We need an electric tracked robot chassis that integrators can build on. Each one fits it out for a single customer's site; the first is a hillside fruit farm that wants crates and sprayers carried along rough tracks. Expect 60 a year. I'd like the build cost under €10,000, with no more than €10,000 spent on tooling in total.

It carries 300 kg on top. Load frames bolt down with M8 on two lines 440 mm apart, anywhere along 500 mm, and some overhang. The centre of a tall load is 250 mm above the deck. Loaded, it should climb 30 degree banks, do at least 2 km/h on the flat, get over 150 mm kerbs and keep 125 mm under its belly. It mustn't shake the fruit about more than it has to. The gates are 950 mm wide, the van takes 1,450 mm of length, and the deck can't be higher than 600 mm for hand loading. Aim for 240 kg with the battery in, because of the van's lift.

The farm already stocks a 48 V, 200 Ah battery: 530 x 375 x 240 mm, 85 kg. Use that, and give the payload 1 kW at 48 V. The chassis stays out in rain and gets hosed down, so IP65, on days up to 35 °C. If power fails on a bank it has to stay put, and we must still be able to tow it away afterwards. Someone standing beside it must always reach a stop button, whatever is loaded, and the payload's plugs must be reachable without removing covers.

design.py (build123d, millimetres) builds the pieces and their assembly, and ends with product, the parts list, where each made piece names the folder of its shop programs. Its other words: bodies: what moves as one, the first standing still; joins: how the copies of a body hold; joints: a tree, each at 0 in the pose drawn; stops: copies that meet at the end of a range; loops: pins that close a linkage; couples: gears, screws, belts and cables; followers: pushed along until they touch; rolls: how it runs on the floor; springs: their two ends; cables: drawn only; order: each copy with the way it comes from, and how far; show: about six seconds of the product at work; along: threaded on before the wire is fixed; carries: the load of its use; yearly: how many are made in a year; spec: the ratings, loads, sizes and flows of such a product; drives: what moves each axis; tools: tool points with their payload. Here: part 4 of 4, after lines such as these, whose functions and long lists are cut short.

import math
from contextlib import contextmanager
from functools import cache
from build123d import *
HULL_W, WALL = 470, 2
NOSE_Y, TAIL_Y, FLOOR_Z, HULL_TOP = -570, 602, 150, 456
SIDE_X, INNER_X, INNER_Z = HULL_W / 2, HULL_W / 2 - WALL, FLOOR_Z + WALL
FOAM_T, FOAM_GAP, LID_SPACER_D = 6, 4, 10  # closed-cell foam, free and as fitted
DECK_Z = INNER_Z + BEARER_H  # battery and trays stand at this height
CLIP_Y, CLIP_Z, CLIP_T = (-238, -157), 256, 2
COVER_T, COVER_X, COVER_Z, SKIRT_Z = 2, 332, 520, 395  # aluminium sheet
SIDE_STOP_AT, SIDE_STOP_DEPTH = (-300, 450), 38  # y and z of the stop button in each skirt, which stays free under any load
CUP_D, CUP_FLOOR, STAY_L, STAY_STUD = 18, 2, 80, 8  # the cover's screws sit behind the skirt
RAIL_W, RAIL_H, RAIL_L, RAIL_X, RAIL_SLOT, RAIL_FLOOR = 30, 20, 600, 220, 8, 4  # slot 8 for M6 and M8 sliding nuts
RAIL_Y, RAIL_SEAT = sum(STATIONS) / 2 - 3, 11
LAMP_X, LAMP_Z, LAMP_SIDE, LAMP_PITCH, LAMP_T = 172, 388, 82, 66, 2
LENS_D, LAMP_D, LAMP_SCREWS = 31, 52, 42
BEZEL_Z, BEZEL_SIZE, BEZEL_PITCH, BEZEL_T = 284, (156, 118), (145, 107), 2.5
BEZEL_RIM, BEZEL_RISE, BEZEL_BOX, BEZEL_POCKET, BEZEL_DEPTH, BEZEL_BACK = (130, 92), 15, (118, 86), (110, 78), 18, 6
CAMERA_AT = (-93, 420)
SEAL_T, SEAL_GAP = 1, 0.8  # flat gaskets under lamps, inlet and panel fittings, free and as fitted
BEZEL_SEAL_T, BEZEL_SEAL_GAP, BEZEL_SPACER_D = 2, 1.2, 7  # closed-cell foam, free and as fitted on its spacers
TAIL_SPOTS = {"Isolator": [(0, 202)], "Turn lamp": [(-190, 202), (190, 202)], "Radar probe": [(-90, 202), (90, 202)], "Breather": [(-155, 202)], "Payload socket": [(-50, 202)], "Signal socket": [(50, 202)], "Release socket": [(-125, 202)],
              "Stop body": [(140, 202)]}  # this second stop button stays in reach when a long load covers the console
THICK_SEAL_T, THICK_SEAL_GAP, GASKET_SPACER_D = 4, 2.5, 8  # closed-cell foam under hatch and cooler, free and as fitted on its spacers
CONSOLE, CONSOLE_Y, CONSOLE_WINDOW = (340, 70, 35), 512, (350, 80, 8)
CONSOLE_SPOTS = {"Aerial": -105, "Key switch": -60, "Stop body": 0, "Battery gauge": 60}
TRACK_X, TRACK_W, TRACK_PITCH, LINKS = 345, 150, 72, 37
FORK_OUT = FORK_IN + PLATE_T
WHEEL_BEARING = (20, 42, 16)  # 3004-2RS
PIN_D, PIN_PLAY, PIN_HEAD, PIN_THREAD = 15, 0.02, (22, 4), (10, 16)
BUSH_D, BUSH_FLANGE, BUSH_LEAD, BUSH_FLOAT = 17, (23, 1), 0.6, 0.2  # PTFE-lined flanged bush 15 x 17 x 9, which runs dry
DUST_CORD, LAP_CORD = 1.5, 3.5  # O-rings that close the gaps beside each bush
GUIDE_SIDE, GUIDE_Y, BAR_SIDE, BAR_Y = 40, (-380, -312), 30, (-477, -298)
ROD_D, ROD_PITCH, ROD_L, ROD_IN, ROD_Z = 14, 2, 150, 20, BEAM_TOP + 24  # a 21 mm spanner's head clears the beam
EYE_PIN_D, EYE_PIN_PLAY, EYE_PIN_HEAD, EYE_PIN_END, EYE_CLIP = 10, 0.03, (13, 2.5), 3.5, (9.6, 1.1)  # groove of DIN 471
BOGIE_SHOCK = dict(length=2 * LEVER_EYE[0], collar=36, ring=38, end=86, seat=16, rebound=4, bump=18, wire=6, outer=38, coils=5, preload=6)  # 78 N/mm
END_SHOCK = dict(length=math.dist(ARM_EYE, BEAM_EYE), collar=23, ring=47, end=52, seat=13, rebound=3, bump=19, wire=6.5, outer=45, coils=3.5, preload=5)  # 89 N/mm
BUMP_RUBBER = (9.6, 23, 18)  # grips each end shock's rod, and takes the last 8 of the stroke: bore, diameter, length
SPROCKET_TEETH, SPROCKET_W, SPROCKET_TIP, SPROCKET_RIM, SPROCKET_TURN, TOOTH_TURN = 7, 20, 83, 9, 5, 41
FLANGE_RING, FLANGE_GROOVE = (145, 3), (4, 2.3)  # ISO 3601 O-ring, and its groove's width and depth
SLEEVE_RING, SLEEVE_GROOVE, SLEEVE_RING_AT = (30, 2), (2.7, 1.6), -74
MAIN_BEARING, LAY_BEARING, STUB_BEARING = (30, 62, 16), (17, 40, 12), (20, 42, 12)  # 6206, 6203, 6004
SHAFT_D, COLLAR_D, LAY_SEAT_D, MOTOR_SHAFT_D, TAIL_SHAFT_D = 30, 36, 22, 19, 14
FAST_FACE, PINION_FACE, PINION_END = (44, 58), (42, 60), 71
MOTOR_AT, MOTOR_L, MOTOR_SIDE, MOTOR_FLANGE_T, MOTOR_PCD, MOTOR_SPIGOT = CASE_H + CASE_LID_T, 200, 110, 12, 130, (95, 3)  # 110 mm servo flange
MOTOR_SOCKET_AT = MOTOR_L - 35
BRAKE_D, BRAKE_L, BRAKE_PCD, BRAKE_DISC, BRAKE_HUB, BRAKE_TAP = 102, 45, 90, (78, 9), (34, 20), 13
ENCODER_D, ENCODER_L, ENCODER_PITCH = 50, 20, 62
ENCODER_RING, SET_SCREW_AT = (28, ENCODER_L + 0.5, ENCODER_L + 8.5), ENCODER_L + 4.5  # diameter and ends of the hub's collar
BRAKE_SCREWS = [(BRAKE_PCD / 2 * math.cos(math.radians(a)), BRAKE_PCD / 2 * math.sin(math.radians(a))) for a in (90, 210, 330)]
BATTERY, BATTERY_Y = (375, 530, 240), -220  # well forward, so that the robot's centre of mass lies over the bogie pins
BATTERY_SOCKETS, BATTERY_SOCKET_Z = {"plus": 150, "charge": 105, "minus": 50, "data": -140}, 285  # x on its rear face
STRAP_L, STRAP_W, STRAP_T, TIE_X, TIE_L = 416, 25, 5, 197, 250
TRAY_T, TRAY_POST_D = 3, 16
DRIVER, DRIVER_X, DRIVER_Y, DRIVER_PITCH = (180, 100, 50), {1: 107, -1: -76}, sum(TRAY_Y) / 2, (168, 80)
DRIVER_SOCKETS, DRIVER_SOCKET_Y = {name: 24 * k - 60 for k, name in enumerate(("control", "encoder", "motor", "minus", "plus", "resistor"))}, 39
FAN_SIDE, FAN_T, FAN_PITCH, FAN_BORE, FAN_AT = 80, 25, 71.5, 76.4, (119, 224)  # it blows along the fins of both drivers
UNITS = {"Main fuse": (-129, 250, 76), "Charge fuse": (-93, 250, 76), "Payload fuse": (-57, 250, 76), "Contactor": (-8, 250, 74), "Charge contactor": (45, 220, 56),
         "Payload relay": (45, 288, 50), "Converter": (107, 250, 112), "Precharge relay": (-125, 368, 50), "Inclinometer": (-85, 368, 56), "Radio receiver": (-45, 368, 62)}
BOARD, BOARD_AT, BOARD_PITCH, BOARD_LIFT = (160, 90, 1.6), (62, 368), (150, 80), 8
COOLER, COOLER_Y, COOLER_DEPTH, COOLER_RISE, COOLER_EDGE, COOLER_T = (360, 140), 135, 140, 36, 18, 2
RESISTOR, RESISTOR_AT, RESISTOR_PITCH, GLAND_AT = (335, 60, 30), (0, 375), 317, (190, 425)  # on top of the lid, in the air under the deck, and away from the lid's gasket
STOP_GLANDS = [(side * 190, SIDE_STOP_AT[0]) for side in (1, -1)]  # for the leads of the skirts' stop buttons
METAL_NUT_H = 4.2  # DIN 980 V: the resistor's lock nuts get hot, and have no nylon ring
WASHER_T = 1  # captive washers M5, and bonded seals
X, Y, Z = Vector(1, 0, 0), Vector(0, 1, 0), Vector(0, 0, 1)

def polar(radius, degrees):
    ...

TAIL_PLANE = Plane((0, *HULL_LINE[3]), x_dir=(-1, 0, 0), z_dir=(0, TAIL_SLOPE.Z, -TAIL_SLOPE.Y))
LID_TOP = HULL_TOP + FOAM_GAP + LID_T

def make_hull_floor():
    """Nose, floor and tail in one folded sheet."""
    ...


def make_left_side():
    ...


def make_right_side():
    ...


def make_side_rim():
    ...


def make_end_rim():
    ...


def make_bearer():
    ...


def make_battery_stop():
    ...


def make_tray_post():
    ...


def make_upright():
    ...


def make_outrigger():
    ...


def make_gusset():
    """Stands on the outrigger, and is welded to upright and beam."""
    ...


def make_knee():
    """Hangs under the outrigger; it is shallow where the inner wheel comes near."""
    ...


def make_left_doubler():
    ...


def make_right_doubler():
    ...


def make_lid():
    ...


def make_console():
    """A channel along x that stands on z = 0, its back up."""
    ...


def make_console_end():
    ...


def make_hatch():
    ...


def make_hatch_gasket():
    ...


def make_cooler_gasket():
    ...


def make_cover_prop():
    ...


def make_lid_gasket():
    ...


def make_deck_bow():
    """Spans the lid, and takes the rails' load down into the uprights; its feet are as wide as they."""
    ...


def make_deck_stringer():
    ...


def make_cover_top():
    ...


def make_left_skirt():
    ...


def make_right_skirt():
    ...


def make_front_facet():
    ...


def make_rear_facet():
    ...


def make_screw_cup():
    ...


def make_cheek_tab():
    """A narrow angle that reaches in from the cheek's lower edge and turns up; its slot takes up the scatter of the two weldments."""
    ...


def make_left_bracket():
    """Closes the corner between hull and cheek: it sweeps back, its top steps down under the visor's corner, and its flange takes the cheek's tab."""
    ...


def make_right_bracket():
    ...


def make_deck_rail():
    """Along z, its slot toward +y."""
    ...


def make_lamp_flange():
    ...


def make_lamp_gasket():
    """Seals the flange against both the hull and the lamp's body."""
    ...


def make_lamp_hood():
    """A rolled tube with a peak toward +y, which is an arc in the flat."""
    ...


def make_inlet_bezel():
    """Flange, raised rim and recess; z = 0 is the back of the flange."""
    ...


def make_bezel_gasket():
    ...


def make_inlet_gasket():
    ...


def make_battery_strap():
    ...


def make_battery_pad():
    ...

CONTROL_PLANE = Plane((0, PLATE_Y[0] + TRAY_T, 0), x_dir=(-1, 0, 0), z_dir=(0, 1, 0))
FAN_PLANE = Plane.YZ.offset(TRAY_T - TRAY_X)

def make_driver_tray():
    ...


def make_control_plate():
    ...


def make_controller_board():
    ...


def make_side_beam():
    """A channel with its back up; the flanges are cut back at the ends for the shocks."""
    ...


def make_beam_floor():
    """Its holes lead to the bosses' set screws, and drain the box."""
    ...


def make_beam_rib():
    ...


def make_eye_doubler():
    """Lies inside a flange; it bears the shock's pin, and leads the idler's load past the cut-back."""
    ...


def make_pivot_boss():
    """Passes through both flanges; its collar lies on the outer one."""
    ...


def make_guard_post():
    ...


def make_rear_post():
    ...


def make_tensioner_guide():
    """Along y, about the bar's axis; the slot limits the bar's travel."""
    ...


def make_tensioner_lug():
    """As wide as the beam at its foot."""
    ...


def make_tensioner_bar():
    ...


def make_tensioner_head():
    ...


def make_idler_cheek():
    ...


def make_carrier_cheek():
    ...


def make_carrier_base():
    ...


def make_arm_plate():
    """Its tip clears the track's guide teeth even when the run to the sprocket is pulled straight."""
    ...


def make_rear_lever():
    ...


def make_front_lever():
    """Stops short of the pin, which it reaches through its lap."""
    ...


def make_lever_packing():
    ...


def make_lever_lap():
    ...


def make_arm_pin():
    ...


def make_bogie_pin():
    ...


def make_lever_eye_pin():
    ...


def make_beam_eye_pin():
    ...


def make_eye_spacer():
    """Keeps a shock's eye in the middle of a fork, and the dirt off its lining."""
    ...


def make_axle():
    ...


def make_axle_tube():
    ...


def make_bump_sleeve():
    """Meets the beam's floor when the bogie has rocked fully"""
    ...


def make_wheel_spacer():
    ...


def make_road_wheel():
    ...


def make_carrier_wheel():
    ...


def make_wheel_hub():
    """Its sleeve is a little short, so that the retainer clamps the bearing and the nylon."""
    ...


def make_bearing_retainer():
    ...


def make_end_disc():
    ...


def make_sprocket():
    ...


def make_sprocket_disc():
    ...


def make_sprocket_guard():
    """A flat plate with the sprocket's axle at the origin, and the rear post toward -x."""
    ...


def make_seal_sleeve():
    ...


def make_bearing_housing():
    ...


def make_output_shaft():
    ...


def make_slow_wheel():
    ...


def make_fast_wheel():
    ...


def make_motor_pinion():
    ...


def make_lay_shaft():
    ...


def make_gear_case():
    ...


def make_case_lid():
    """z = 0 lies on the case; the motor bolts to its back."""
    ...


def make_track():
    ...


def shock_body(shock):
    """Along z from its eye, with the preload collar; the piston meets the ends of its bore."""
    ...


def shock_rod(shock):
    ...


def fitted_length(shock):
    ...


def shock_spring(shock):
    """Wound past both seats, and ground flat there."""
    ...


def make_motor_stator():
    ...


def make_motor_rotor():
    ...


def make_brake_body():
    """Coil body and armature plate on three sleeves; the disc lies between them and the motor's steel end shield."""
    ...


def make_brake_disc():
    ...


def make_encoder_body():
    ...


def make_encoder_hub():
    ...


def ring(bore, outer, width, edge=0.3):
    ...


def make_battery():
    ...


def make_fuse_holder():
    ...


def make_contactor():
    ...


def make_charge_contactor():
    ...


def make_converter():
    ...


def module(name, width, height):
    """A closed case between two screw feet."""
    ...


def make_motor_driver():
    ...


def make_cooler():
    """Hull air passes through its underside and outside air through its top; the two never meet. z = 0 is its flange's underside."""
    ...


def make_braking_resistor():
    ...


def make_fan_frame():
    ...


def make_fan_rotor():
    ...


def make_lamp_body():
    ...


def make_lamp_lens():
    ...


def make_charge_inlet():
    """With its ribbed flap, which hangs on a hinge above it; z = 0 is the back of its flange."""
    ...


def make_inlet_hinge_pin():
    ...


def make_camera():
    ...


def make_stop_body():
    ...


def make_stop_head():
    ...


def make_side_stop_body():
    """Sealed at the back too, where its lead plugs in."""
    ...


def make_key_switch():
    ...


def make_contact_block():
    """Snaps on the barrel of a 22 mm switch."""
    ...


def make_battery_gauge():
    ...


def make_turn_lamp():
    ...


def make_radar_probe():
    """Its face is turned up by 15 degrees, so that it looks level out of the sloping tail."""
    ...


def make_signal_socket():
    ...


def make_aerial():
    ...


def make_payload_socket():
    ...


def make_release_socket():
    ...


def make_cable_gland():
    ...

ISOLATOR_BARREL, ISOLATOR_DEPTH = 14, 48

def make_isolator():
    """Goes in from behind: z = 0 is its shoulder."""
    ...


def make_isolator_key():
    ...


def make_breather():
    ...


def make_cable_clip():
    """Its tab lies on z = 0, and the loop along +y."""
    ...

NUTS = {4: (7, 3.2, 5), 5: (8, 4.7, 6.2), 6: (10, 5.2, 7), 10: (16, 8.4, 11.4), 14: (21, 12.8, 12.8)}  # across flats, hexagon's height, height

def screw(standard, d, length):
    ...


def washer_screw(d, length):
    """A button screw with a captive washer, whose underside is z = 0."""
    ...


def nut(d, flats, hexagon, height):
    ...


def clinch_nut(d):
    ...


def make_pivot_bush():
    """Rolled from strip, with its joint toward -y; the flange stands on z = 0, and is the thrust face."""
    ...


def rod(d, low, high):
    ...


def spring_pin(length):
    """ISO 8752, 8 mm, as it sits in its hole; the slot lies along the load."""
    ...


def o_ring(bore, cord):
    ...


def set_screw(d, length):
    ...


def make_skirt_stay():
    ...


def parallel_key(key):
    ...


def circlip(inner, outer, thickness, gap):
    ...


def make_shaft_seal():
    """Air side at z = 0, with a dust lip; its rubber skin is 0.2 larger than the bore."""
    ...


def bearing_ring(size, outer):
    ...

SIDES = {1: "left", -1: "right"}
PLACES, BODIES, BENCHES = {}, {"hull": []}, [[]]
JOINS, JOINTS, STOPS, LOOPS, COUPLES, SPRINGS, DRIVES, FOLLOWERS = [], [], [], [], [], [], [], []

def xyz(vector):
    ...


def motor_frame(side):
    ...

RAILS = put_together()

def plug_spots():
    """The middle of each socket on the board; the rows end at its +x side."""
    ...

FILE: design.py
def cable(d, colour, *corners):
    """From terminal to terminal, with each corner rounded to over three diameters."""
    corners = [Vector(corner) for corner in corners]
    ways = [(b - a).normalized() for a, b in zip(corners, corners[1:])]
    backs = [0] + [3.4 * d * math.tan(math.radians(a.get_angle(b)) / 2) for a, b in zip(ways, ways[1:])] + [0]
    through = []
    for k, way in enumerate(ways):
        length = (corners[k + 1] - corners[k]).length
        if backs[k] + backs[k + 1] > length - 1:
            spots = [corners[k] + way * length * backs[k] / (backs[k] + backs[k + 1])]
        else:
            spots = [corners[k] + way * backs[k], corners[k + 1] - way * backs[k + 1]]
        through += [["hull", xyz(spot), xyz(way)] for spot in spots]
    return {"d": d, "finish": f"{colour} rubber", "through": through}


def harness():
    # Each lead is one line from terminal to terminal, without its plug or lug
    wall, clip, high, low = INNER_X - 13, CLIP_Z + 21, HULL_TOP - 20, BATTERY_SOCKET_Z
    battery = {name: Vector(x, BATTERY_Y + BATTERY[1] / 2 + 12, low) for name, x in BATTERY_SOCKETS.items()}
    inlet = Vector(0, NOSE_Y + BEZEL_DEPTH - BEZEL_SEAL_GAP - SEAL_GAP + 34, BEZEL_Z)
    plugs = {name: CONTROL_PLANE.from_local_coords((BOARD_AT[0] + x, BOARD_AT[1] + y, BOARD_LIFT - TRAY_T + BOARD[2])) for name, (x, y) in plug_spots().items()}
    signal_lanes = iter([Vector(), *(Vector(p.X, 0, p.Y) for r, n in ((4.1, 6), (8.2, 12)) for p in (polar(r, 360 * k / n) for k in range(n)))])
    power_lanes = iter([Vector(10 * x, 0, 10 * z) for z in range(4) for x in (-1, 0, 1)])

    def back(point, by=35):
        return [point, point + Y * by]

    def terminal(unit, x, z, depth, by=35):
        """Out of a unit on the control plate, toward the hatch."""
        return back(CONTROL_PLANE.from_local_coords((UNITS[unit][0] + x, UNITS[unit][1] + z, depth)), by)

    def level(first, second):
        """A loop between two terminals that both face the hatch."""
        y = max(first[1].Y, second[1].Y)
        return [first[0], (first[0].X, y, first[0].Z), (second[0].X, y, second[0].Z), second[0]]

    def socket(side, name, z=low):
        """Down from the height z into one of a driver's sockets."""
        end = Vector(DRIVER_X[side] + DRIVER_SOCKETS[name], DRIVER_Y + DRIVER_SOCKET_Y, DECK_Z + TRAY_T + DRIVER[2] + 8)
        return [Vector(end.X, end.Y, z), end]

    def power_run():
        """Rearward beside the cooler, and over the left gearbox."""
        lane = next(power_lanes)
        return [Vector(point) + lane for point in ((205, 215, 342), (195, 300, 375), (195, 510, 375))]

    def signal_run(name, from_nose=False):
        """Rearward along the right wall, over the right gearbox, and into a socket of the board."""
        lane, (end, before) = next(signal_lanes), back(plugs[name])
        run = [*[(-wall, -440, clip), (-wall, 150, clip)] * from_nose, (25 - wall, 245, high), (25 - wall, before.Y, high)]
        return [Vector(point) + lane for point in run] + [Vector(before.X, before.Y, high + lane.Z), before, end]

    def into_tail(fitting, k, depth, across=0, by=25):
        end = TAIL_PLANE.from_local_coords((TAIL_SPOTS[fitting][k][0] + across, TAIL_SPOTS[fitting][k][1], SEAL_GAP - depth))
        return [end - TAIL_PLANE.z_dir * by, end]

    def into_console(fitting, depth, across=0):
        end = Vector(CONSOLE_SPOTS[fitting] + across, CONSOLE_Y, LID_TOP + CONSOLE[2] + SEAL_GAP - depth)
        return [Vector(end.X, end.Y, high - 5), end]

    def from_nose(start, side, lane):
        """Across the nose, and rearward through the clips of one wall."""
        return [start, start + Y * 25, *(Vector(point) + lane for point in ((side * wall, start.Y + 25, clip), (side * wall, 150, clip)))]

    def from_battery(name, across=0):
        start = battery[name] + X * across
        return [*back(start, 45), Vector(190, 160, low + 10)]

    isolator = [into_tail("Isolator", 0, ISOLATOR_DEPTH + WALL + 2 * SEAL_GAP, way * 11, 40) for way in (-1, 1)]
    fuse = {name: [terminal(f"{name} fuse", 0, way * 20, 42, 45) for way in (1, -1)] for name in ("Main", "Charge", "Payload")}
    feed, bus = [terminal("Contactor", way * 14, 0, 74) for way in (-1, 1)]
    charge = [terminal("Charge contactor", way * 10, 0, 56) for way in (-1, 1)]
    gland, resistor_end = Vector(*GLAND_AT, LID_TOP), Vector(RESISTOR_AT[0] + RESISTOR[0] / 2 - 19, RESISTOR_AT[1], LID_TOP + 22)
    over_lid = (gland.X, resistor_end.Y, LID_TOP + 48)
    cables = [
        cable(11, "red", *from_battery("plus"), *power_run()[:2], (150, 500, 385), *isolator[0]),
        cable(11, "red", *isolator[1][::-1], (60, 500, 330), *fuse["Main"][0][::-1]),
        cable(10, "red", *level(fuse["Main"][1], feed)),
        cable(5, "red", *level(feed, fuse["Payload"][1])),
        cable(5, "red", *level(fuse["Payload"][0], terminal("Payload relay", -8, -10, 30, 60))),
        cable(5, "red", *terminal("Payload relay", -8, 10, 30), *into_tail("Payload socket", 0, 22, 4)),
        cable(5, "black", *from_battery("minus", 8), *power_run(), *into_tail("Payload socket", 0, 22, -4)),
        cable(3, "red", *level(fuse["Main"][1], terminal("Precharge relay", -8, -10, 30))),
        cable(3, "red", *level(terminal("Precharge relay", 8, -10, 30), bus)),
        cable(3, "red", *level(fuse["Main"][1], terminal("Converter", -33, -42, 32, 80))),
        cable(3, "black", *from_battery("minus", -8), *power_run(), *terminal("Converter", -33, -20, 32, 70)[::-1]),
        cable(7, "red", *from_nose(inlet + X * 8, 1, Vector(3.6, 0, -3)), *power_run(), *charge[1][::-1]),
        cable(7, "red", *level(charge[0], fuse["Charge"][1])),
        cable(7, "red", *from_battery("charge", 4), *power_run(), *fuse["Charge"][0][::-1]),
        cable(7, "black", *from_nose(inlet - X * 8, 1, Vector(-3.6, 0, -3))[:3], (wall - 3.6, 100, clip - 3), *back(battery["charge"] - X * 4, 43)[::-1]),
        cable(4, "grey", *from_nose(inlet + Z * 12, 1, Z * 4), *power_run(), *terminal("Charge contactor", 0, 14, 46)[::-1]),
        cable(4, "yellow", *from_nose(inlet - Z * 12, -1, Vector())[:3], *signal_run("inlet", True)),
        cable(4, "grey", *back(Vector(CAMERA_AT[0], NOSE_Y - SEAL_GAP + 26, CAMERA_AT[1])), (-wall, -505, 330), *signal_run("camera", True)),
        cable(4, "violet", *back(battery["data"]), (-200, 160, 300), *signal_run("battery")),
        cable(4, "violet", *socket(-1, "control")[::-1], (-200, 180, 300), *signal_run("drivers")),
        cable(4, "violet", *[p + X * 4 for p in socket(-1, "control", 255)[::-1]], *socket(1, "control", 255)),
        cable(4, "grey", FAN_PLANE.from_local_coords((FAN_AT[0], FAN_AT[1] + FAN_SIDE / 2, FAN_T - 2)), (-175, FAN_AT[0], low), (-200, 170, 305), *signal_run("fan")),
        cable(5, "grey", (COOLER[0] / 2, COOLER_Y + 40, 400), (205, COOLER_Y + 40, 400), *power_run()[1:], *terminal("Converter", 33, 20, 32, 60)[::-1]),
        cable(7, "orange", *socket(1, "resistor")[::-1], (200, 185, 300), *power_run()[:2], (gland.X, gland.Y, 400), gland + Z * 48, over_lid, resistor_end + X * 14, resistor_end),
        cable(6, "grey", *level(terminal("Converter", 33, 42, 32), back(plugs["supply"]))),
        cable(4, "grey", *terminal("Converter", -33, 42, 32), *into_console("Key switch", 47)),
        cable(4, "grey", *level(back(plugs["coil"]), terminal("Contactor", 0, 20, 60))),
        cable(4, "grey", *level(terminal("Contactor", 6, 20, 60), terminal("Payload relay", 8, 0, 30))),
        cable(4, "grey", *level(back(plugs["precharge"]), terminal("Precharge relay", 0, 10, 30))),
        cable(4, "violet", *level(back(plugs["tilt"]), terminal("Inclinometer", 0, 0, 22))),
        cable(4, "grey", *level(back(plugs["radio"]), terminal("Radio receiver", 0, -15, 18))),
        cable(4, "yellow", *level(back(plugs["radio stop"]), terminal("Radio receiver", 0, 0, 18))),
        cable(3, "black", *terminal("Radio receiver", 0, 15, 18), *into_console("Aerial", 15)),
        cable(4, "yellow", *back(plugs["stop"]), *into_tail("Stop body", 0, 47, -5)),
        cable(4, "yellow", *into_tail("Stop body", 0, 47, 5)[::-1], *into_console("Stop body", 47)),
    ]
    cables.append(cable(4, "grey", *back(plugs["gauge"]), *into_console("Battery gauge", 40)))
    for name, fitting in (("host", "Signal socket"), ("release", "Release socket")):
        cables.append(cable(4, "grey", *back(plugs[name]), *into_tail(fitting, 0, 15)))
    for k, (side, name) in enumerate(SIDES.items()):
        motor = Plane(motor_frame(side))

        def out_of(radius, z, by):
            return [motor.from_local_coords((0, -r, z)) for r in (radius, radius + by)]

        phases, encoder, brake = out_of(MOTOR_SIDE / 2 + 16, MOTOR_SOCKET_AT, 48), out_of(ENCODER_D / 2, MOTOR_L + BRAKE_L + 13, 70), out_of(BRAKE_D / 2, MOTOR_L + 30, 30)
        if side > 0:
            brake += [(-200, 215, 300), *signal_run("left brake")]
        else:
            phases.append((DRIVER_X[side] + DRIVER_SOCKETS["motor"], 228, 328))
            encoder.append((encoder[1].X, 215, 305))
            brake += [(brake[1].X, brake[1].Y, high), (brake[1].X, plugs["right brake"].Y + 35, high), *back(plugs["right brake"])[::-1]]
        lamp = Vector(side * LAMP_X, NOSE_Y + 30, LAMP_Z)
        # From the skirt's stop button over the lid's edge, down through its gland, and rearward under the lid to the console's button
        plug_x, gland_x, over, stop_end = COVER_X + COVER_T + SEAL_GAP - SIDE_STOP_DEPTH, STOP_GLANDS[0][0], LID_TOP + 48, into_console("Stop body", 47, 8 * side)[1]
        stop_lead = [(side * x, SIDE_STOP_AT[0], z) for x, z in ((plug_x, SIDE_STOP_AT[1]), (264, SIDE_STOP_AT[1]), (264, over), (gland_x, over), (gland_x, high - 6))]
        cables.append(cable(7, "yellow", *stop_lead, (side * 212, -200, high), (side * 212, 540, high), stop_end - Z * 31, stop_end))
        cables += [
            cable(8, "red", *bus, (bus[1].X, bus[1].Y, 325), *power_run()[::-1], (190, 150, low), *socket(side, "plus")),
            cable(8, "black", *back(battery["minus"] + Z * 5 * side, 45), *socket(side, "minus")),
            cable(13, "orange", *phases, *socket(side, "motor")),
            cable(5, "green", *encoder, *socket(side, "encoder", 265 + 5 * side)),
            cable(4, "grey", *brake),
            cable(4, "grey", *back(plugs[f"{name} turn lamp"]), *into_tail("Turn lamp", k, 26)),
            cable(4, "grey", *back(plugs[f"{name} radar"]), *into_tail("Radar probe", k, 20)),
            cable(4, "grey", *back(lamp), (-wall, lamp.Y + 35, 330), *signal_run(f"{name} lamp", True)),
        ]
    return cables


def copies(piece, shape):
    return [place * shape for place in PLACES[piece]]


if __name__ == "__main__":
    assembly = Compound(children=[
        *copies("Track", make_track()),  # Track
        *copies("Hull floor", make_hull_floor()),  # Hull floor
        *copies("Clinch nut M4", clinch_nut(4)),  # Clinch nut M4
        *copies("Clinch nut M5", clinch_nut(5)),  # Clinch nut M5
        *copies("Left side", make_left_side()),  # Left side
        *copies("Right side", make_right_side()),  # Right side
        *copies("Bearer", make_bearer()),  # Bearer
        *copies("Tray post", make_tray_post()),  # Tray post
        *copies("Battery stop", make_battery_stop()),  # Battery stop
        *copies("Side rim", make_side_rim()),  # Side rim
        *copies("End rim", make_end_rim()),  # End rim
        *copies("Left doubler", make_left_doubler()),  # Left doubler
        *copies("Clinch stud M5", rod(5, 0, 12)),  # Clinch stud M5
        *copies("Left bracket", make_left_bracket()),  # Left bracket
        *copies("Right doubler", make_right_doubler()),  # Right doubler
        *copies("Right bracket", make_right_bracket()),  # Right bracket
        *copies("Upright", make_upright()),  # Upright
        *copies("Outrigger", make_outrigger()),  # Outrigger
        *copies("Gusset", make_gusset()),  # Gusset
        *copies("Knee", make_knee()),  # Knee
        *copies("Side beam", make_side_beam()),  # Side beam
        *copies("Clinch nut M6", clinch_nut(6)),  # Clinch nut M6
        *copies("Beam rib", make_beam_rib()),  # Beam rib
        *copies("Eye doubler", make_eye_doubler()),  # Eye doubler
        *copies("Beam floor", make_beam_floor()),  # Beam floor
        *copies("Pivot boss", make_pivot_boss()),  # Pivot boss
        *copies("Guard post", make_guard_post()),  # Guard post
        *copies("Rear post", make_rear_post()),  # Rear post
        *copies("Tensioner guide", make_tensioner_guide()),  # Tensioner guide
        *copies("Tensioner lug", make_tensioner_lug()),  # Tensioner lug
        *copies("Gear case", make_gear_case()),  # Gear case
        *copies("Lay bearing inner", bearing_ring(LAY_BEARING, False)),  # Lay bearing inner
        *copies("Lay bearing outer", bearing_ring(LAY_BEARING, True)),  # Lay bearing outer
        *copies("Output shaft", make_output_shaft()),  # Output shaft
        *copies("Key 8x7x40", parallel_key("shaft")),  # Key 8x7x40
        *copies("Slow wheel", make_slow_wheel()),  # Slow wheel
        *copies("Shaft circlip", circlip(28.6, 36, 1.5, 6)),  # Shaft circlip
        *copies("Lay shaft", make_lay_shaft()),  # Lay shaft
        *copies("Key 6x6x14", parallel_key("gear")),  # Key 6x6x14
        *copies("Fast wheel", make_fast_wheel()),  # Fast wheel
        *copies("Shim ring", ring(17, 24, 1, 0.05)),  # Shim ring
        *copies("Dowel 5x16", rod(5, 0, 16)),  # Dowel 5x16
        *copies("Stub bearing inner", bearing_ring(STUB_BEARING, False)),  # Stub bearing inner
        *copies("Stub bearing outer", bearing_ring(STUB_BEARING, True)),  # Stub bearing outer
        *copies("Case lid", make_case_lid()),  # Case lid
        *copies("Cap screw M5x25", screw("ISO4762", 5, 25)),  # Cap screw M5x25
        *copies("Bonded seal M5", ring(5.7, 10, WASHER_T, 0.1)),  # Bonded seal M5
        *copies("Button screw M5x20", screw("ISO7380", 5, 20)),  # Button screw M5x20
        *copies("Bearing housing", make_bearing_housing()),  # Bearing housing
        *copies("Main bearing inner", bearing_ring(MAIN_BEARING, False)),  # Main bearing inner
        *copies("Main bearing outer", bearing_ring(MAIN_BEARING, True)),  # Main bearing outer
        *copies("Bore circlip", circlip(54, 65, 2, 14)),  # Bore circlip
        *copies("Shaft seal", make_shaft_seal()),  # Shaft seal
        *copies("Flange ring", o_ring(*FLANGE_RING)),  # Flange ring
        *copies("Bonded seal M8", ring(8.7, 14, WASHER_T, 0.1)),  # Bonded seal M8
        *copies("Cap screw M8x30", screw("ISO4762", 8, 30)),  # Cap screw M8x30
        *copies("Seal sleeve", make_seal_sleeve()),  # Seal sleeve
        *copies("Sleeve ring", o_ring(*SLEEVE_RING)),  # Sleeve ring
        *copies("Sprocket", make_sprocket()),  # Sprocket
        *copies("Sprocket disc", make_sprocket_disc()),  # Sprocket disc
        *copies("Sprocket guard", make_sprocket_guard()),  # Sprocket guard
        *copies("Button screw M8x20", screw("ISO7380", 8, 20)),  # Button screw M8x20
        *copies("Motor stator", make_motor_stator()),  # Motor stator
        *copies("Motor rotor", make_motor_rotor()),  # Motor rotor
        *copies("Motor pinion", make_motor_pinion()),  # Motor pinion
        *copies("Penny washer", ring(6.4, 25, 1.5)),  # Penny washer
        *copies("Button screw M6x16", screw("ISO7380", 6, 16)),  # Button screw M6x16
        *copies("Brake body", make_brake_body()),  # Brake body
        *copies("Brake disc", make_brake_disc()),  # Brake disc
        *copies("Cap screw M5x55", screw("ISO4762", 5, 55)),  # Cap screw M5x55
        *copies("Encoder body", make_encoder_body()),  # Encoder body
        *copies("Encoder hub", make_encoder_hub()),  # Encoder hub
        *copies("Set screw M4x6", set_screw(4, 6)),  # Set screw M4x6
        *copies("Button screw M4x10", screw("ISO7380", 4, 10)),  # Button screw M4x10
        *copies("Cap screw M8x25", screw("ISO4762", 8, 25)),  # Cap screw M8x25
        *copies("Carrier base", make_carrier_base()),  # Carrier base
        *copies("Carrier cheek", make_carrier_cheek()),  # Carrier cheek
        *copies("Axle tube", make_axle_tube()),  # Axle tube
        *copies("Axle", make_axle()),  # Axle
        *copies("Wheel spacer", make_wheel_spacer()),  # Wheel spacer
        *copies("Wheel hub", make_wheel_hub()),  # Wheel hub
        *copies("Carrier wheel", make_carrier_wheel()),  # Carrier wheel
        *copies("Wheel bearing inner", bearing_ring(WHEEL_BEARING, False)),  # Wheel bearing inner
        *copies("Wheel bearing outer", bearing_ring(WHEEL_BEARING, True)),  # Wheel bearing outer
        *copies("Bearing retainer", make_bearing_retainer()),  # Bearing retainer
        *copies("Sunk screw M3x25", screw("ISO10642", 3, 25)),  # Sunk screw M3x25
        *copies("End disc", make_end_disc()),  # End disc
        *copies("Lock nut M6", nut(6, *NUTS[6])),  # Lock nut M6
        *copies("Bump sleeve", make_bump_sleeve()),  # Bump sleeve
        *copies("Rear lever", make_rear_lever()),  # Rear lever
        *copies("Pivot bush", make_pivot_bush()),  # Pivot bush
        *copies("Boss ring", o_ring(BUSH_FLANGE[0], DUST_CORD)),  # Boss ring
        *copies("Road wheel", make_road_wheel()),  # Road wheel
        *copies("Front lever", make_front_lever()),  # Front lever
        *copies("Lever packing", make_lever_packing()),  # Lever packing
        *copies("Lever lap", make_lever_lap()),  # Lever lap
        *copies("Lap ring", o_ring(PIN_D, LAP_CORD)),  # Lap ring
        *copies("Bogie pin", make_bogie_pin()),  # Bogie pin
        *copies("Set screw M6x8", set_screw(6, 8)),  # Set screw M6x8
        *copies("Washer M10", ring(10.5, 20, 2)),  # Washer M10
        *copies("Lock nut M10", nut(10, *NUTS[10])),  # Lock nut M10
        *copies("Bogie shock body", shock_body(BOGIE_SHOCK)),  # Bogie shock body
        *copies("Bogie shock rod", shock_rod(BOGIE_SHOCK)),  # Bogie shock rod
        *copies("Bogie shock spring", shock_spring(BOGIE_SHOCK)),  # Bogie shock spring
        *copies("Eye spacer", make_eye_spacer()),  # Eye spacer
        *copies("Lever eye pin", make_lever_eye_pin()),  # Lever eye pin
        *copies("Eye circlip", circlip(EYE_CLIP[0], 13.5, 1, 2.4)),  # Eye circlip
        *copies("End shock body", shock_body(END_SHOCK)),  # End shock body
        *copies("End shock rod", shock_rod(END_SHOCK)),  # End shock rod
        *copies("End shock spring", shock_spring(END_SHOCK)),  # End shock spring
        *copies("End shock bump rubber", ring(*BUMP_RUBBER)),  # End shock bump rubber
        *copies("Eye dowel", rod(EYE_PIN_D, 0, 2 * FORK_OUT)),  # Eye dowel
        *copies("Arm plate", make_arm_plate()),  # Arm plate
        *copies("Pin ring", o_ring(PIN_D, DUST_CORD)),  # Pin ring
        *copies("Arm pin", make_arm_pin()),  # Arm pin
        *copies("Beam eye pin", make_beam_eye_pin()),  # Beam eye pin
        *copies("Tensioner bar", make_tensioner_bar()),  # Tensioner bar
        *copies("Tensioner head", make_tensioner_head()),  # Tensioner head
        *copies("Idler cheek", make_idler_cheek()),  # Idler cheek
        *copies("Tension rod", rod(ROD_D, -ROD_L, 0)),  # Tension rod
        *copies("Nut M14", nut(14, *NUTS[14])),  # Nut M14
        *copies("Stop pin", spring_pin(GUIDE_SIDE / 2)),  # Stop pin
        *copies("Sealing washer M22", ring(22, 27, SEAL_T, 0.05)),  # Sealing washer M22
        *copies("Stop body", make_stop_body()),  # Stop body
        *copies("Stop head", make_stop_head()),  # Stop head
        *copies("Panel nut M22", nut(22, 27, 3, 3)),  # Panel nut M22
        *copies("Stop contacts", make_contact_block()),  # Stop contacts
        *copies("Side stop body", make_side_stop_body()),  # Side stop body
        *copies("Side stop head", make_stop_head()),  # Side stop head
        *copies("Key switch", make_key_switch()),  # Key switch
        *copies("Key contacts", make_contact_block()),  # Key contacts
        *copies("Battery gauge", make_battery_gauge()),  # Battery gauge

        *copies("Turn lamp", make_turn_lamp()),  # Turn lamp
        *copies("Radar probe", make_radar_probe()),  # Radar probe
        *copies("Sealing washer M16", ring(16, 20, SEAL_T, 0.05)),  # Sealing washer M16
        *copies("Signal socket", make_signal_socket()),  # Signal socket
        *copies("Panel nut M16", nut(16, 19, 2.8, 2.8)),  # Panel nut M16
        *copies("Aerial", make_aerial()),  # Aerial
        *copies("Breather", make_breather()),  # Breather
        *copies("Isolator", make_isolator()),  # Isolator
        *copies("Isolator key", make_isolator_key()),  # Isolator key
        *copies("Payload socket", make_payload_socket()),  # Payload socket
        *copies("Release socket", make_release_socket()),  # Release socket
        *copies("Cable gland", make_cable_gland()),  # Cable gland
        *copies("Control plate", make_control_plate()),  # Control plate
        *copies("Standoff", ring(3, 4.2, BOARD_LIFT, 0.1)),  # Standoff
        *copies("Charge fuse", make_fuse_holder()),  # Charge fuse
        *copies("Main fuse", make_fuse_holder()),  # Main fuse
        *copies("Payload fuse", make_fuse_holder()),  # Payload fuse
        *copies("Contactor", make_contactor()),  # Contactor
        *copies("Charge contactor", make_charge_contactor()),  # Charge contactor
        *copies("Precharge relay", module("Precharge relay", 30, 30)),  # Precharge relay
        *copies("Payload relay", module("Payload relay", 30, 30)),  # Payload relay
        *copies("Inclinometer", module("Inclinometer", 36, 22)),  # Inclinometer
        *copies("Converter", make_converter()),  # Converter
        *copies("Radio receiver", module("Radio receiver", 26, 18)),  # Radio receiver
        *copies("Controller board", make_controller_board()),  # Controller board
        *copies("Button screw M3x8", screw("ISO7380", 3, 8)),  # Button screw M3x8
        *copies("Driver tray", make_driver_tray()),  # Driver tray
        *copies("Motor driver", make_motor_driver()),  # Motor driver
        *copies("Fan frame", make_fan_frame()),  # Fan frame
        *copies("Fan rotor", make_fan_rotor()),  # Fan rotor
        *copies("Cap screw M4x30", screw("ISO4762", 4, 30)),  # Cap screw M4x30
        *copies("Button screw M6x12", screw("ISO7380", 6, 12)),  # Button screw M6x12
        *copies("Cable clip", make_cable_clip()),  # Cable clip
        *copies("Button screw M5x12", screw("ISO7380", 5, 12)),  # Button screw M5x12
        *copies("Lock nut M5", nut(5, *NUTS[5])),  # Lock nut M5
        *copies("Lamp flange", make_lamp_flange()),  # Lamp flange
        *copies("Lamp hood", make_lamp_hood()),  # Lamp hood
        *copies("Lamp gasket", make_lamp_gasket()),  # Lamp gasket
        *copies("Lamp body", make_lamp_body()),  # Lamp body
        *copies("Lamp lens", make_lamp_lens()),  # Lamp lens
        *copies("Inlet bezel", make_inlet_bezel()),  # Inlet bezel
        *copies("Inlet gasket", make_inlet_gasket()),  # Inlet gasket
        *copies("Charge inlet", make_charge_inlet()),  # Charge inlet
        *copies("Inlet hinge pin", make_inlet_hinge_pin()),  # Inlet hinge pin
        *copies("Button screw M4x12", screw("ISO7380", 4, 12)),  # Button screw M4x12
        *copies("Bezel gasket", make_bezel_gasket()),  # Bezel gasket
        *copies("Bezel spacer", ring(4.3, BEZEL_SPACER_D, BEZEL_SEAL_GAP, 0.1)),  # Bezel spacer
        *copies("Sealing washer M12", ring(12, 14, SEAL_T, 0.05)),  # Sealing washer M12
        *copies("Camera", make_camera()),  # Camera
        *copies("Panel nut M12", nut(12, 17, 4, 4)),  # Panel nut M12
        *copies("Battery pad", make_battery_pad()),  # Battery pad
        *copies("Tie rod", rod(6, -TIE_L, 0)),  # Tie rod
        *copies("Nut M6", nut(6, *NUTS[6][:2], NUTS[6][1])),  # Nut M6
        *copies("Battery", make_battery()),  # Battery
        *copies("Battery strap", make_battery_strap()),  # Battery strap
        *copies("Lid gasket", make_lid_gasket()),  # Lid gasket
        *copies("Lid spacer", ring(5.3, LID_SPACER_D, FOAM_GAP)),  # Lid spacer
        *copies("Lid", make_lid()),  # Lid
        *copies("Console", make_console()),  # Console
        *copies("Console end", make_console_end()),  # Console end
        *copies("Clinch stud M4", rod(4, 0, 15)),  # Clinch stud M4
        *copies("Cooler gasket", make_cooler_gasket()),  # Cooler gasket
        *copies("Gasket spacer", ring(5.3, GASKET_SPACER_D, THICK_SEAL_GAP, 0.1)),  # Gasket spacer
        *copies("Cooler", make_cooler()),  # Cooler
        *copies("Braking resistor", make_braking_resistor()),  # Braking resistor
        *copies("Lock nut M4", nut(4, *NUTS[4])),  # Lock nut M4
        *copies("Metal lock nut M4", nut(4, *NUTS[4][:2], METAL_NUT_H)),  # Metal lock nut M4
        *copies("Sealing screw M5x12", screw("ISO7380", 5, 12)),  # Sealing screw M5x12
        *copies("Cover prop", make_cover_prop()),  # Cover prop
        *copies("Hatch gasket", make_hatch_gasket()),  # Hatch gasket
        *copies("Hatch", make_hatch()),  # Hatch
        *copies("Deck bow", make_deck_bow()),  # Deck bow
        *copies("Deck stringer", make_deck_stringer()),  # Deck stringer
        *copies("Washer screw M5x12", washer_screw(5, 12)),  # Washer screw M5x12
        *copies("Skirt stay", make_skirt_stay()),  # Skirt stay
        *copies("Cover top", make_cover_top()),  # Cover top
        *copies("Left skirt", make_left_skirt()),  # Left skirt
        *copies("Front facet", make_front_facet()),  # Front facet
        *copies("Rear facet", make_rear_facet()),  # Rear facet
        *copies("Screw cup", make_screw_cup()),  # Screw cup
        *copies("Cheek tab", make_cheek_tab()),  # Cheek tab
        *copies("Right skirt", make_right_skirt()),  # Right skirt
        *copies("Button screw M5x10", screw("ISO7380", 5, 10)),  # Button screw M5x10
        *copies("Deck rail", make_deck_rail()),  # Deck rail
    ])

# ---- The product

BLACK, GREY = "#17181a paint", "#3d4047 paint"
MADE = {
    ("mild steel S235", BLACK): [
        "Hull floor", "Left side", "Right side", "Side rim", "End rim", "Battery stop", "Tray post",
        "Pivot boss", "Guard post", "Rear post", "Tensioner head", "Idler cheek",
        "Carrier base", "Carrier cheek", "Deck stringer", "Battery strap", "Lamp flange", "Lamp hood"],
    ("structural steel S355", BLACK): [
        "Bearer", "Left doubler", "Right doubler", "Upright", "Outrigger", "Gusset", "Knee", "Deck bow",
        "Side beam", "Beam floor", "Beam rib", "Eye doubler", "Tensioner guide", "Tensioner bar", "Tensioner lug",
        "Arm plate", "Rear lever", "Front lever", "Lever packing", "Lever lap"],
    ("structural steel S355", GREY): ["Left bracket", "Right bracket"],
    ("aluminium 5052-H32", GREY): ["Cover top", "Left skirt", "Right skirt", "Front facet", "Rear facet", "Cheek tab"],
    ("aluminium 5052-H32", BLACK): ["Hatch", "Sprocket guard"],
    ("mild steel S235", "blackened steel"): ["Sprocket disc"],
    ("steel C45", "zinc steel"): ["Axle"],
    ("stainless steel 420", "stainless steel"): ["Arm pin", "Bogie pin", "Lever eye pin", "Beam eye pin"],
    ("alloy steel 42CrMo4", "steel"): ["Output shaft", "Seal sleeve"],
    ("case-hardening steel 16MnCr5", "steel"): ["Slow wheel", "Fast wheel", "Lay shaft", "Motor pinion"],
    ("ductile iron", BLACK): ["Sprocket"],
    ("aluminium 6061-T6", "aluminium"): ["Gear case", "Case lid"],
    ("aluminium 6061-T6", "#17181a anodised aluminium"): ["Bearing housing", "Wheel hub", "Axle tube", "Wheel spacer", "Bearing retainer", "End disc"],
    ("aluminium 6061-T6", GREY): ["Inlet bezel", "Screw cup"],
    ("aluminium 6063-T6", "#d9dce0 anodised aluminium"): ["Deck rail"],
    ("aluminium 5052-H32", "aluminium"): ["Lid", "Console", "Console end", "Driver tray", "Control plate"],
    ("PA6", "#1b1c1f plastic"): ["Road wheel", "Carrier wheel"],
    ("acetal (POM)", "black plastic"): ["Eye spacer"],
    ("rubber EPDM", "black rubber"): ["Lamp gasket", "Inlet gasket"],
    ("rubber NBR", "black rubber"): ["Bump sleeve", "Cover prop"],
    ("foam", "black foam"): ["Bezel gasket", "Hatch gasket", "Cooler gasket", "Lid gasket", "Battery pad"],  # closed-cell EPDM
    ("FR4", "green plastic"): ["Controller board"],
}
# Screws without a lock nut are bought with a locking coat on the thread; those of lid and hatch, which come out for service, seal by a ring under the head instead
SCREWS = {"Button screw": "ISO7380", "Cap screw": "ISO4762", "Sunk screw": "ISO10642"}
STANDARD = {name: f"{SCREWS[kind]} {size}" for name in PLACES for kind, _, size in [name.rpartition(" ")] if kind in SCREWS} | {
    "Clinch nut M4": "CLINCH M4", "Clinch nut M5": "CLINCH M5", "Clinch nut M6": "CLINCH M6", "Clinch stud M4": "STUD M4x15", "Clinch stud M5": "STUD M5x12",
    "Set screw M4x6": "ISO4026 M4x6", "Set screw M6x8": "ISO4026 M6x8", "Standoff": f"STANDOFF M3x{BOARD_LIFT}", "Washer M10": "ISO7089 M10",
    "Lock nut M4": "ISO10511 M4", "Lock nut M5": "ISO7040 M5", "Lock nut M6": "ISO7040 M6", "Lock nut M10": "ISO7040 M10", "Nut M6": "ISO4032 M6", "Nut M14": "ISO4032 M14",
    "Tension rod": f"ROD M{ROD_D}x{ROD_L}", "Tie rod": f"ROD M6x{TIE_L}", "Dowel 5x16": "ISO2338 5x16",
    "Flange ring": "ORING {}x{}".format(*FLANGE_RING), "Sleeve ring": "ORING {}x{}".format(*SLEEVE_RING),
    "Boss ring": f"ORING {BUSH_FLANGE[0]}x{DUST_CORD}", "Pin ring": f"ORING {PIN_D}x{DUST_CORD}", "Lap ring": f"ORING {PIN_D}x{LAP_CORD}",
    "Stub bearing inner": "BEARING 6004", "Stub bearing outer": "BEARING 6004",
}


def thread(d, pitch, start, end, spot=(0, 0), male=False):
    return {"male": male, "d": d, "pitch": pitch, "from": [*spot, start], "to": [*spot, end]}


def unit(name, material, **parts):
    """The pieces of one bought unit: finish, grams and threads of each."""
    return {piece.replace("_", " "): {"bought": name, "material": material, "finish": finish, "grams": grams} | ({"threads": threads} if threads else {}) for piece, (finish, grams, *threads) in parts.items()}


def shock_name(shock):
    free = fitted_length(shock) + shock["preload"]
    return f"coil-over shock absorber, {shock['length'] + shock['rebound']:.0f} eye to eye, {shock['bump'] + shock['rebound']} stroke, PTFE-lined eyes 10, chrome-silicon spring {shock['wire']} x {shock['outer']} x {free:.0f} free"


NOSE_AT = PINION_FACE[0] + 0.5 - MOTOR_AT
UNITS_BOUGHT = [
    unit(f"rubber track {TRACK_W} x {TRACK_PITCH} x {LINKS}, aramid cord, steel cores", "rubber", Track=("#47403f rubber", 17000)),
    unit(shock_name(BOGIE_SHOCK), "steel", Bogie_shock_body=("chrome", 190), Bogie_shock_rod=("chrome", 90), Bogie_shock_spring=("black paint", 150)),
    unit(shock_name(END_SHOCK), "steel", End_shock_body=("chrome", 150), End_shock_rod=("chrome", 80), End_shock_spring=("black paint", 170)),
    unit(shock_name(END_SHOCK), "rubber NBR", End_shock_bump_rubber=("black rubber", 7.5)),  # 70 Shore A
    unit("double-row ball bearing 3004-2RS, 20 x 42 x 16", "bearing steel 100Cr6", Wheel_bearing_inner=("steel", 30), Wheel_bearing_outer=("steel", 60)),
    unit("ball bearing 6206-2RS C3, 30 x 62 x 16", "bearing steel 100Cr6", Main_bearing_inner=("steel", 70), Main_bearing_outer=("steel", 130)),
    unit("ball bearing 6203-2RS C3, 17 x 40 x 12", "bearing steel 100Cr6", Lay_bearing_inner=("steel", 22), Lay_bearing_outer=("steel", 43)),
    unit("flanged composite bush 15 x 17 x 9, flange 23", "mild steel strip with sintered bronze and PTFE lining", Pivot_bush=("tin-plated steel", 4.81)),
    unit("brushless motor 48 V, 1.5 kW, 1500 rpm, 9.55 N m, 38 A, 110 flange, Hall sensors, second shaft end, end shield for a brake", "steel",
         Motor_stator=("black paint", 5800, *(thread(5, 0.8, MOTOR_L, MOTOR_L - BRAKE_TAP, spot) for spot in BRAKE_SCREWS)), Motor_rotor=("steel", 2400, thread(6, 1, NOSE_AT, NOSE_AT + 16))),
    unit(f"spring-applied brake for servo motors, 16 N m, 24 V 30 W, bore 19, {BRAKE_D} x {BRAKE_L}", "mild steel S235",
         Brake_body=("zinc steel", 1490, *(thread(4, 0.7, BRAKE_L, BRAKE_L - 10, (way * ENCODER_PITCH / 2, 0)) for way in (1, -1))), Brake_disc=("blackened steel", 160)),
    unit("hollow-shaft encoder, 2500 pulses, 5 V, bore 14", "aluminium", Encoder_body=("black plastic", 70),
         Encoder_hub=("steel", 50, thread(4, 0.7, 0, 0) | {"from": [ENCODER_RING[0] / 2, 0, SET_SCREW_AT], "to": [TAIL_SHAFT_D / 2, 0, SET_SCREW_AT]})),
    unit("LiFePO4 battery 48 V, 200 Ah, 200 A, with protection board, thermistors and CAN port", "steel", Battery=("#27496d paint", 85000)),
    unit("bolt-down fuse 150 A, 80 V, in its holder", "PA6", Main_fuse=("black plastic", 120)),
    unit("bolt-down fuse 63 A, 80 V, in its holder", "PA6", Charge_fuse=("black plastic", 120)),
    unit("bolt-down fuse 30 A, 80 V, in its holder", "PA6", Payload_fuse=("black plastic", 120)),
    unit("DC contactor 200 A, coil 24 V 6 W", "PA6", Contactor=("black plastic", 400)),
    unit("DC contactor 80 A, coil 12 V 3 W", "PA6", Charge_contactor=("black plastic", 150)),
    unit("precharge relay 10 A, 80 V, with 47 ohm resistor, coil 24 V 1 W", "PA6", Precharge_relay=("black plastic", 60)),
    unit("DC power relay 40 A, 80 V, 1 NO, coil 24 V 1 W", "PA6", Payload_relay=("black plastic", 50)),
    unit("battery isolator 200 A, 60 V, M22 barrel, removable key, IP67", "PA6", Isolator=("black plastic", 170, thread(22, 1.5, 0, ISOLATOR_BARREL, male=True)), Isolator_key=("red plastic", 12)),
    unit("inclinometer, 2 axes, 24 V, CANopen", "ABS", Inclinometer=("black plastic", 50)),
    unit("braking resistor 2 ohm, 500 W, 1.5 kW for a minute, aluminium case, IP65, with a thermal switch that opens at 150 C, four-core silicone lead", "aluminium", Braking_resistor=("aluminium", 950)),
    unit("sealed air-to-air heat exchanger 25 W/K, 24 V 50 W, IP65, with two fans and thermostat", "aluminium", Cooler=("aluminium", 3600)),
    unit("DC converter 48 V to 24 V, 10 A, enable pin, lead with a 10 A in-line fuse", "aluminium", Converter=("aluminium", 380)),
    unit("radio receiver, 10 channels, 2.4 GHz, 5 V, with a 5 A stop relay that opens on the handset's stop button or without signal", "ABS", Radio_receiver=("black plastic", 45)),
    unit("brushless motor driver 48 V, 50 A, 100 A peak, CANopen, encoder input, enable input, brake chopper with an overheat input", "aluminium", Motor_driver=("black paint", 1150)),
    unit("axial fan 80 x 80 x 25, 24 V, 64 m3/h", "PBT-GF30", Fan_frame=("black plastic", 43.5), Fan_rotor=("dark grey plastic", 30)),
    unit("LED lamp 24 V 10 W, IP67, yellow lens", "aluminium", Lamp_body=("black paint", 110, *(thread(3, 0.5, 0, -8, (way * LAMP_SCREWS / 2, 0)) for way in (1, -1))), Lamp_lens=("#f2d021 plastic", 15)),
    unit("charging inlet 63 A, 2 poles, 2 pilot pins and a 5 A plug switch, IP67, with flap", "PA6", Charge_inlet=("#232426 plastic", 160), Inlet_hinge_pin=("zinc steel", 2)),
    unit("camera 24 V, M12 barrel, IP67", "stainless steel 304", Camera=("chrome", 20, thread(12, 1, -26, 0, male=True))),
    unit("emergency stop button 22 mm, 40 mm head, twist release, 2 NC, IP65", "PA6", Stop_body=("yellow plastic", 14, thread(22, 1.5, -13, 0, male=True)), Stop_head=("red plastic", 14), Stop_contacts=("grey plastic", 28)),
    unit("emergency stop button 22 mm, 40 mm head, twist release, 2 NC, IP67 at front and back, with M12 plug", "PA6", Side_stop_body=("yellow plastic", 40, thread(22, 1.5, -SIDE_STOP_DEPTH, 0, male=True)), Side_stop_head=("red plastic", 14)),
    unit("power key switch 22 mm, IP65, off and on, 1 NO, 10 A", "PA6", Key_switch=("chrome", 36, thread(22, 1.5, -13, 0, male=True)), Key_contacts=("grey plastic", 20)),
    unit("battery gauge and fault-code display 22 mm, 24 V, RS-485, IP65", "PC", Battery_gauge=("black plastic", 25, thread(22, 1.5, -40, 0, male=True))),
    unit("LED turn lamp 22 mm, 24 V 1 W, IP65", "PC", Turn_lamp=("orange plastic", 18, thread(22, 1.5, -26, 0, male=True))),
    unit("anti-collision radar probe 22 mm, 15 degree head, 24 V, switched output, IP67", "PC", Radar_probe=("black plastic", 15, thread(22, 1.5, -20, 0, male=True))),
    unit("host socket M12, 12 poles, IP67, M16 panel thread, 30 V", "brass", Signal_socket=("nickel", 20, thread(16, 1.5, -15, 0, male=True))),
    unit("payload socket 48 V 30 A, 2 poles, M22 panel thread, IP67, with cap", "PA6", Payload_socket=("black plastic", 25, thread(22, 1.5, -22, 0, male=True))),
    unit("brake release socket 24 V 5 A, 2 poles, M16 panel thread, IP67, with cap", "PA6", Release_socket=("black plastic", 12, thread(16, 1.5, -15, 0, male=True))),
    unit("heat-resistant gland for a 7 mm lead, M16 panel thread, hexagon 20, IP68", "PA6", Cable_gland=("black plastic", 6.4, thread(16, 1.5, -8, 0, male=True))),
    unit("stub aerial 2.4 GHz, M16 stud, IP67", "ABS", Aerial=("black plastic", 25, thread(16, 1.5, -15, 0, male=True))),
    unit("membrane breather M16x1.5, IP67", "PA6", Breather=("black plastic", 6, thread(16, 1.5, -12, 0, male=True))),
    unit("all-metal lock nut M4, DIN 980 V, class 8, zinc plated", "steel", Metal_lock_nut_M4=("zinc steel", 0.9, thread(4, 0.7, 0, METAL_NUT_H))),
    unit("thin panel nut M12x1, hexagon 17, 4 thick, brass", "brass", Panel_nut_M12=("nickel", 4.6, thread(12, 1, 0, 4))),
    unit("thin panel nut M16x1.5, hexagon 19, 2.8 thick, brass", "brass", Panel_nut_M16=("nickel", 2.7, thread(16, 1.5, 0, 2.8))),
    unit("thin panel nut M22x1.5, hexagon 27, 3 thick, brass", "brass", Panel_nut_M22=("nickel", 7, thread(22, 1.5, 0, 3))),
    unit("flat sealing washer 12 x 14 x 1, EPDM", "rubber EPDM", Sealing_washer_M12=("black rubber", 0.05)),
    unit("flat sealing washer 16 x 20 x 1, EPDM", "rubber EPDM", Sealing_washer_M16=("black rubber", 0.13)),
    unit("flat sealing washer 22 x 27 x 1, EPDM", "rubber EPDM", Sealing_washer_M22=("black rubber", 0.22)),
    unit("harness clip for a bundle of 22, rubber-lined, M5", "steel", Cable_clip=("zinc steel", 11)),
    unit(f"male-female hexagon standoff M5 x {STAY_L} + {STAY_STUD}, 8 across flats, steel", "steel", Skirt_stay=("blackened steel", 34, thread(5, 0.8, -STAY_STUD, 0, male=True), thread(5, 0.8, STAY_L, STAY_L - 12))),
    unit("rotary shaft seal 40 x 62 x 7, type AS, nbr", "rubber", Shaft_seal=("black rubber", 27)),
    unit("bore circlip DIN 472 62 x 2, groove 65 x 2.15", "spring steel", Bore_circlip=("blackened steel", 12)),
    unit("shaft circlip DIN 471 30 x 1.5, groove 28.6 x 1.6", "spring steel", Shaft_circlip=("blackened steel", 3)),
    unit("parallel key DIN6885 A 8 x 7 x 40, steel C45", "steel C45", Key_8x7x40=("steel", 17)),
    unit("parallel key DIN6885 A 6 x 6 x 14, steel C45", "steel C45", Key_6x6x14=("steel", 3.6)),
    unit("slotted spring pin ISO 8752 8 x 20, heavy duty", "spring steel", Stop_pin=("blackened steel", 4.3)),
    unit("hardened dowel pin 10 m6 x 70, stainless steel, ISO 8734", "stainless steel 420", Eye_dowel=("stainless steel", 42)),
    unit("shaft circlip DIN 471 10 x 1, groove 9.6 x 1.1", "spring steel", Eye_circlip=("blackened steel", 0.43)),
    unit("sealing screw M5 x 12, button head with an O-ring under it, stainless", "stainless steel 304", Sealing_screw_M5x12=("stainless steel", 2.5, thread(5, 0.8, 0, -12, male=True))),
    unit("button screw M5 x 12, 10.9, with a captive washer 10 x 1", "steel", Washer_screw_M5x12=("zinc steel", 2.9, thread(5, 0.8, 0, WASHER_T - 12, male=True))),
    unit("bonded seal M5, 5.7 x 10 x 1, nitrile", "steel", Bonded_seal_M5=("zinc steel", 0.3)),
    unit("bonded seal M8, 8.7 x 14 x 1, nitrile, 400 bar", "steel", Bonded_seal_M8=("zinc steel", 0.55)),
    unit(f"spacer for M5, 5.3 x {LID_SPACER_D} x {FOAM_GAP}, aluminium", "aluminium", Lid_spacer=("aluminium", 0.6)),
    unit(f"spacer for M5, 5.3 x {GASKET_SPACER_D} x {THICK_SEAL_GAP}, stainless", "stainless steel 304", Gasket_spacer=("stainless steel", 0.55)),
    unit(f"spacer for M4, 4.3 x {BEZEL_SPACER_D} x {BEZEL_SEAL_GAP}, stainless", "stainless steel 304", Bezel_spacer=("stainless steel", 0.23)),
    unit("shim ring 17 x 24 x 1, steel, DIN 988", "steel", Shim_ring=("steel", 1.8)),
    unit("large or penny washer M6, 25 x 1.5, zinc steel", "steel", Penny_washer=("zinc steel", 5.4)),
]
PIECES = {name: {"folder": name.lower().replace(" ", "_"), "material": material, "finish": finish} for (material, finish), names in MADE.items() for name in names}
PIECES |= {name: {"bought": size} for name, size in STANDARD.items()} | {name: entry for bought in UNITS_BOUGHT for name, entry in bought.items()}
for name in ("Tension rod", "Nut M14", "Clinch stud M5"):
    PIECES[name]["finish"] = "blackened steel"
for name in ("Button screw M3x8", "Button screw M4x10", "Button screw M4x12", "Button screw M5x12", "Button screw M5x20"):
    PIECES[name]["finish"] = "zinc steel"
for clip in ("Bore circlip", "Shaft circlip", "Eye circlip"):
    PIECES[clip]["flexible"] = True
TURN_MM = SPROCKET_TEETH * TRACK_PITCH  # the way that one turn of the sprockets covers

product = {
    "name": "Tracked robot chassis, 300 kg class",
    "yearly": 60,
    "pieces": PIECES,
    "bodies": BODIES,
    "joins": JOINS,
    "joints": JOINTS,
    "stops": STOPS,
    "loops": LOOPS,
    "couples": COUPLES,
    "followers": FOLLOWERS,  # nothing drives a bogie's rock: its spring presses the front lever down until the wheel bears on the track
    "springs": SPRINGS,
    "rolls": {"along": [0, -1, 0], "wheels": []},  # it runs on its tracks, 504 mm for each turn of the sprockets, and no wheel meets the floor
    "drives": DRIVES,
    # With 300 kg in the rails' middle it may climb 20 degrees if the load's centre is 250 above them, and 25 degrees at 150; for 30 degrees the centre
    # lies 100 further forward, and at most 100 above them. The inclinometer stops the robot at the slope that is set.
    "tools": [{"on": RAILS[0], "at": [0, RAIL_Y, COVER_Z + COVER_T + RAIL_H], "payload_kg": 300}],
    "carries": [{"on": RAILS, "newtons": 3000}],
    # 48 V, 200 A from the battery: 35 mm2 through the isolator, the 150 A fuse and the contactor, then 16 mm2 plus and minus to each driver (50 A, 100 A peak).
    #   The precharge relay bridges the contactor through 47 ohm, and charges the drivers alone.
    #   The payload socket is fed from ahead of the contactor, through its 30 A fuse (4 mm2) and the payload relay, whose coil lies across the contactor's.
    #   The converter hangs on the main fuse; the key switch enables it. The left driver's chopper feeds the braking resistor when the battery takes no charge.
    #   Two more cores of its lead join the resistor's thermal switch to that driver's overheat input: when it opens, the robot stops on its brakes until the resistor has cooled.
    #   The inlet charges the battery at 40 A by two leads of 10 mm2, through the charge contactor and the 63 A fuse. The charger's 12 V on the pilot pins
    #   closes that contactor, so the inlet is dead without a plug. Neither pole is joined to the hull, and nothing on board is over 60 V, so there is no earth wire.
    # Each motor (38 A, 95 A peak): orange lead with phases and Hall sensors from its driver. Each encoder: green lead to its driver, 5 V.
    # 24 V, 10 A from the converter to the cooler (2.1 A) and the controller board, which switches both brakes (1.25 A each), the coils of contactor and payload relay (0.3 A),
    #   the fan (0.1 A), the lamps (0.4 A each) and the turn lamps, and feeds camera, radar probes, inclinometer, gauge and host socket (1.1 A); each has its own lead.
    #   The camera's video signal passes through the board to the host socket's twelfth pole.
    # The stop loop (yellow leads) runs through the stop buttons of tail, console and both skirts, the radio's stop relay and the inlet's plug switch. It carries the 24 V of brakes, contactor coil,
    #   precharge relay and the drivers' enable inputs. Each coil is clamped at 55 V, so the brakes close in 50 ms. The buttons' second contacts tell the controller.
    #   24 V from outside on the release socket opens both brakes through diodes, with battery and controller dead, so that the robot can be pushed or towed.
    # 5 V, 1 A and 3.3 V from the board's regulators: controller and radio receiver, whose aerial is on the console.
    # CAN (violet) links board, drivers, inclinometer and the battery, which reports its charge and temperature to the gauge; the drives are derated above 40 C.
    "cables": harness(),
    "order": BENCHES[0],
    "show": [
        {"light": True, "seconds": 0.5},
        {"move": {"roll": 2 * TURN_MM, "left track": 720, "right track": 720, "fan": 1440}, "seconds": 2, "steady": True},
        {"move": {"left front arm": 8, "right front arm": 8}, "seconds": 0.5},
        {"move": {"left front arm": 0, "right front arm": 0, "left rear lever": 12, "right rear lever": 12, "left bogie": -6, "right bogie": -6}, "seconds": 0.5},
        {"move": {"left rear lever": 0, "right rear lever": 0, "left bogie": 0, "right bogie": 0, "left rear arm": 8, "right rear arm": 8}, "seconds": 0.5},
        {"move": {"left rear arm": 0, "right rear arm": 0}, "seconds": 0.5},
        {"move": {"roll": 0, "left track": 0, "right track": 0, "fan": 2880}, "seconds": 2, "steady": True},
    ],
    "spec": {"size": [865, 1300, 540], "grams": 275000, "volts": 48, "ip": 65},
}
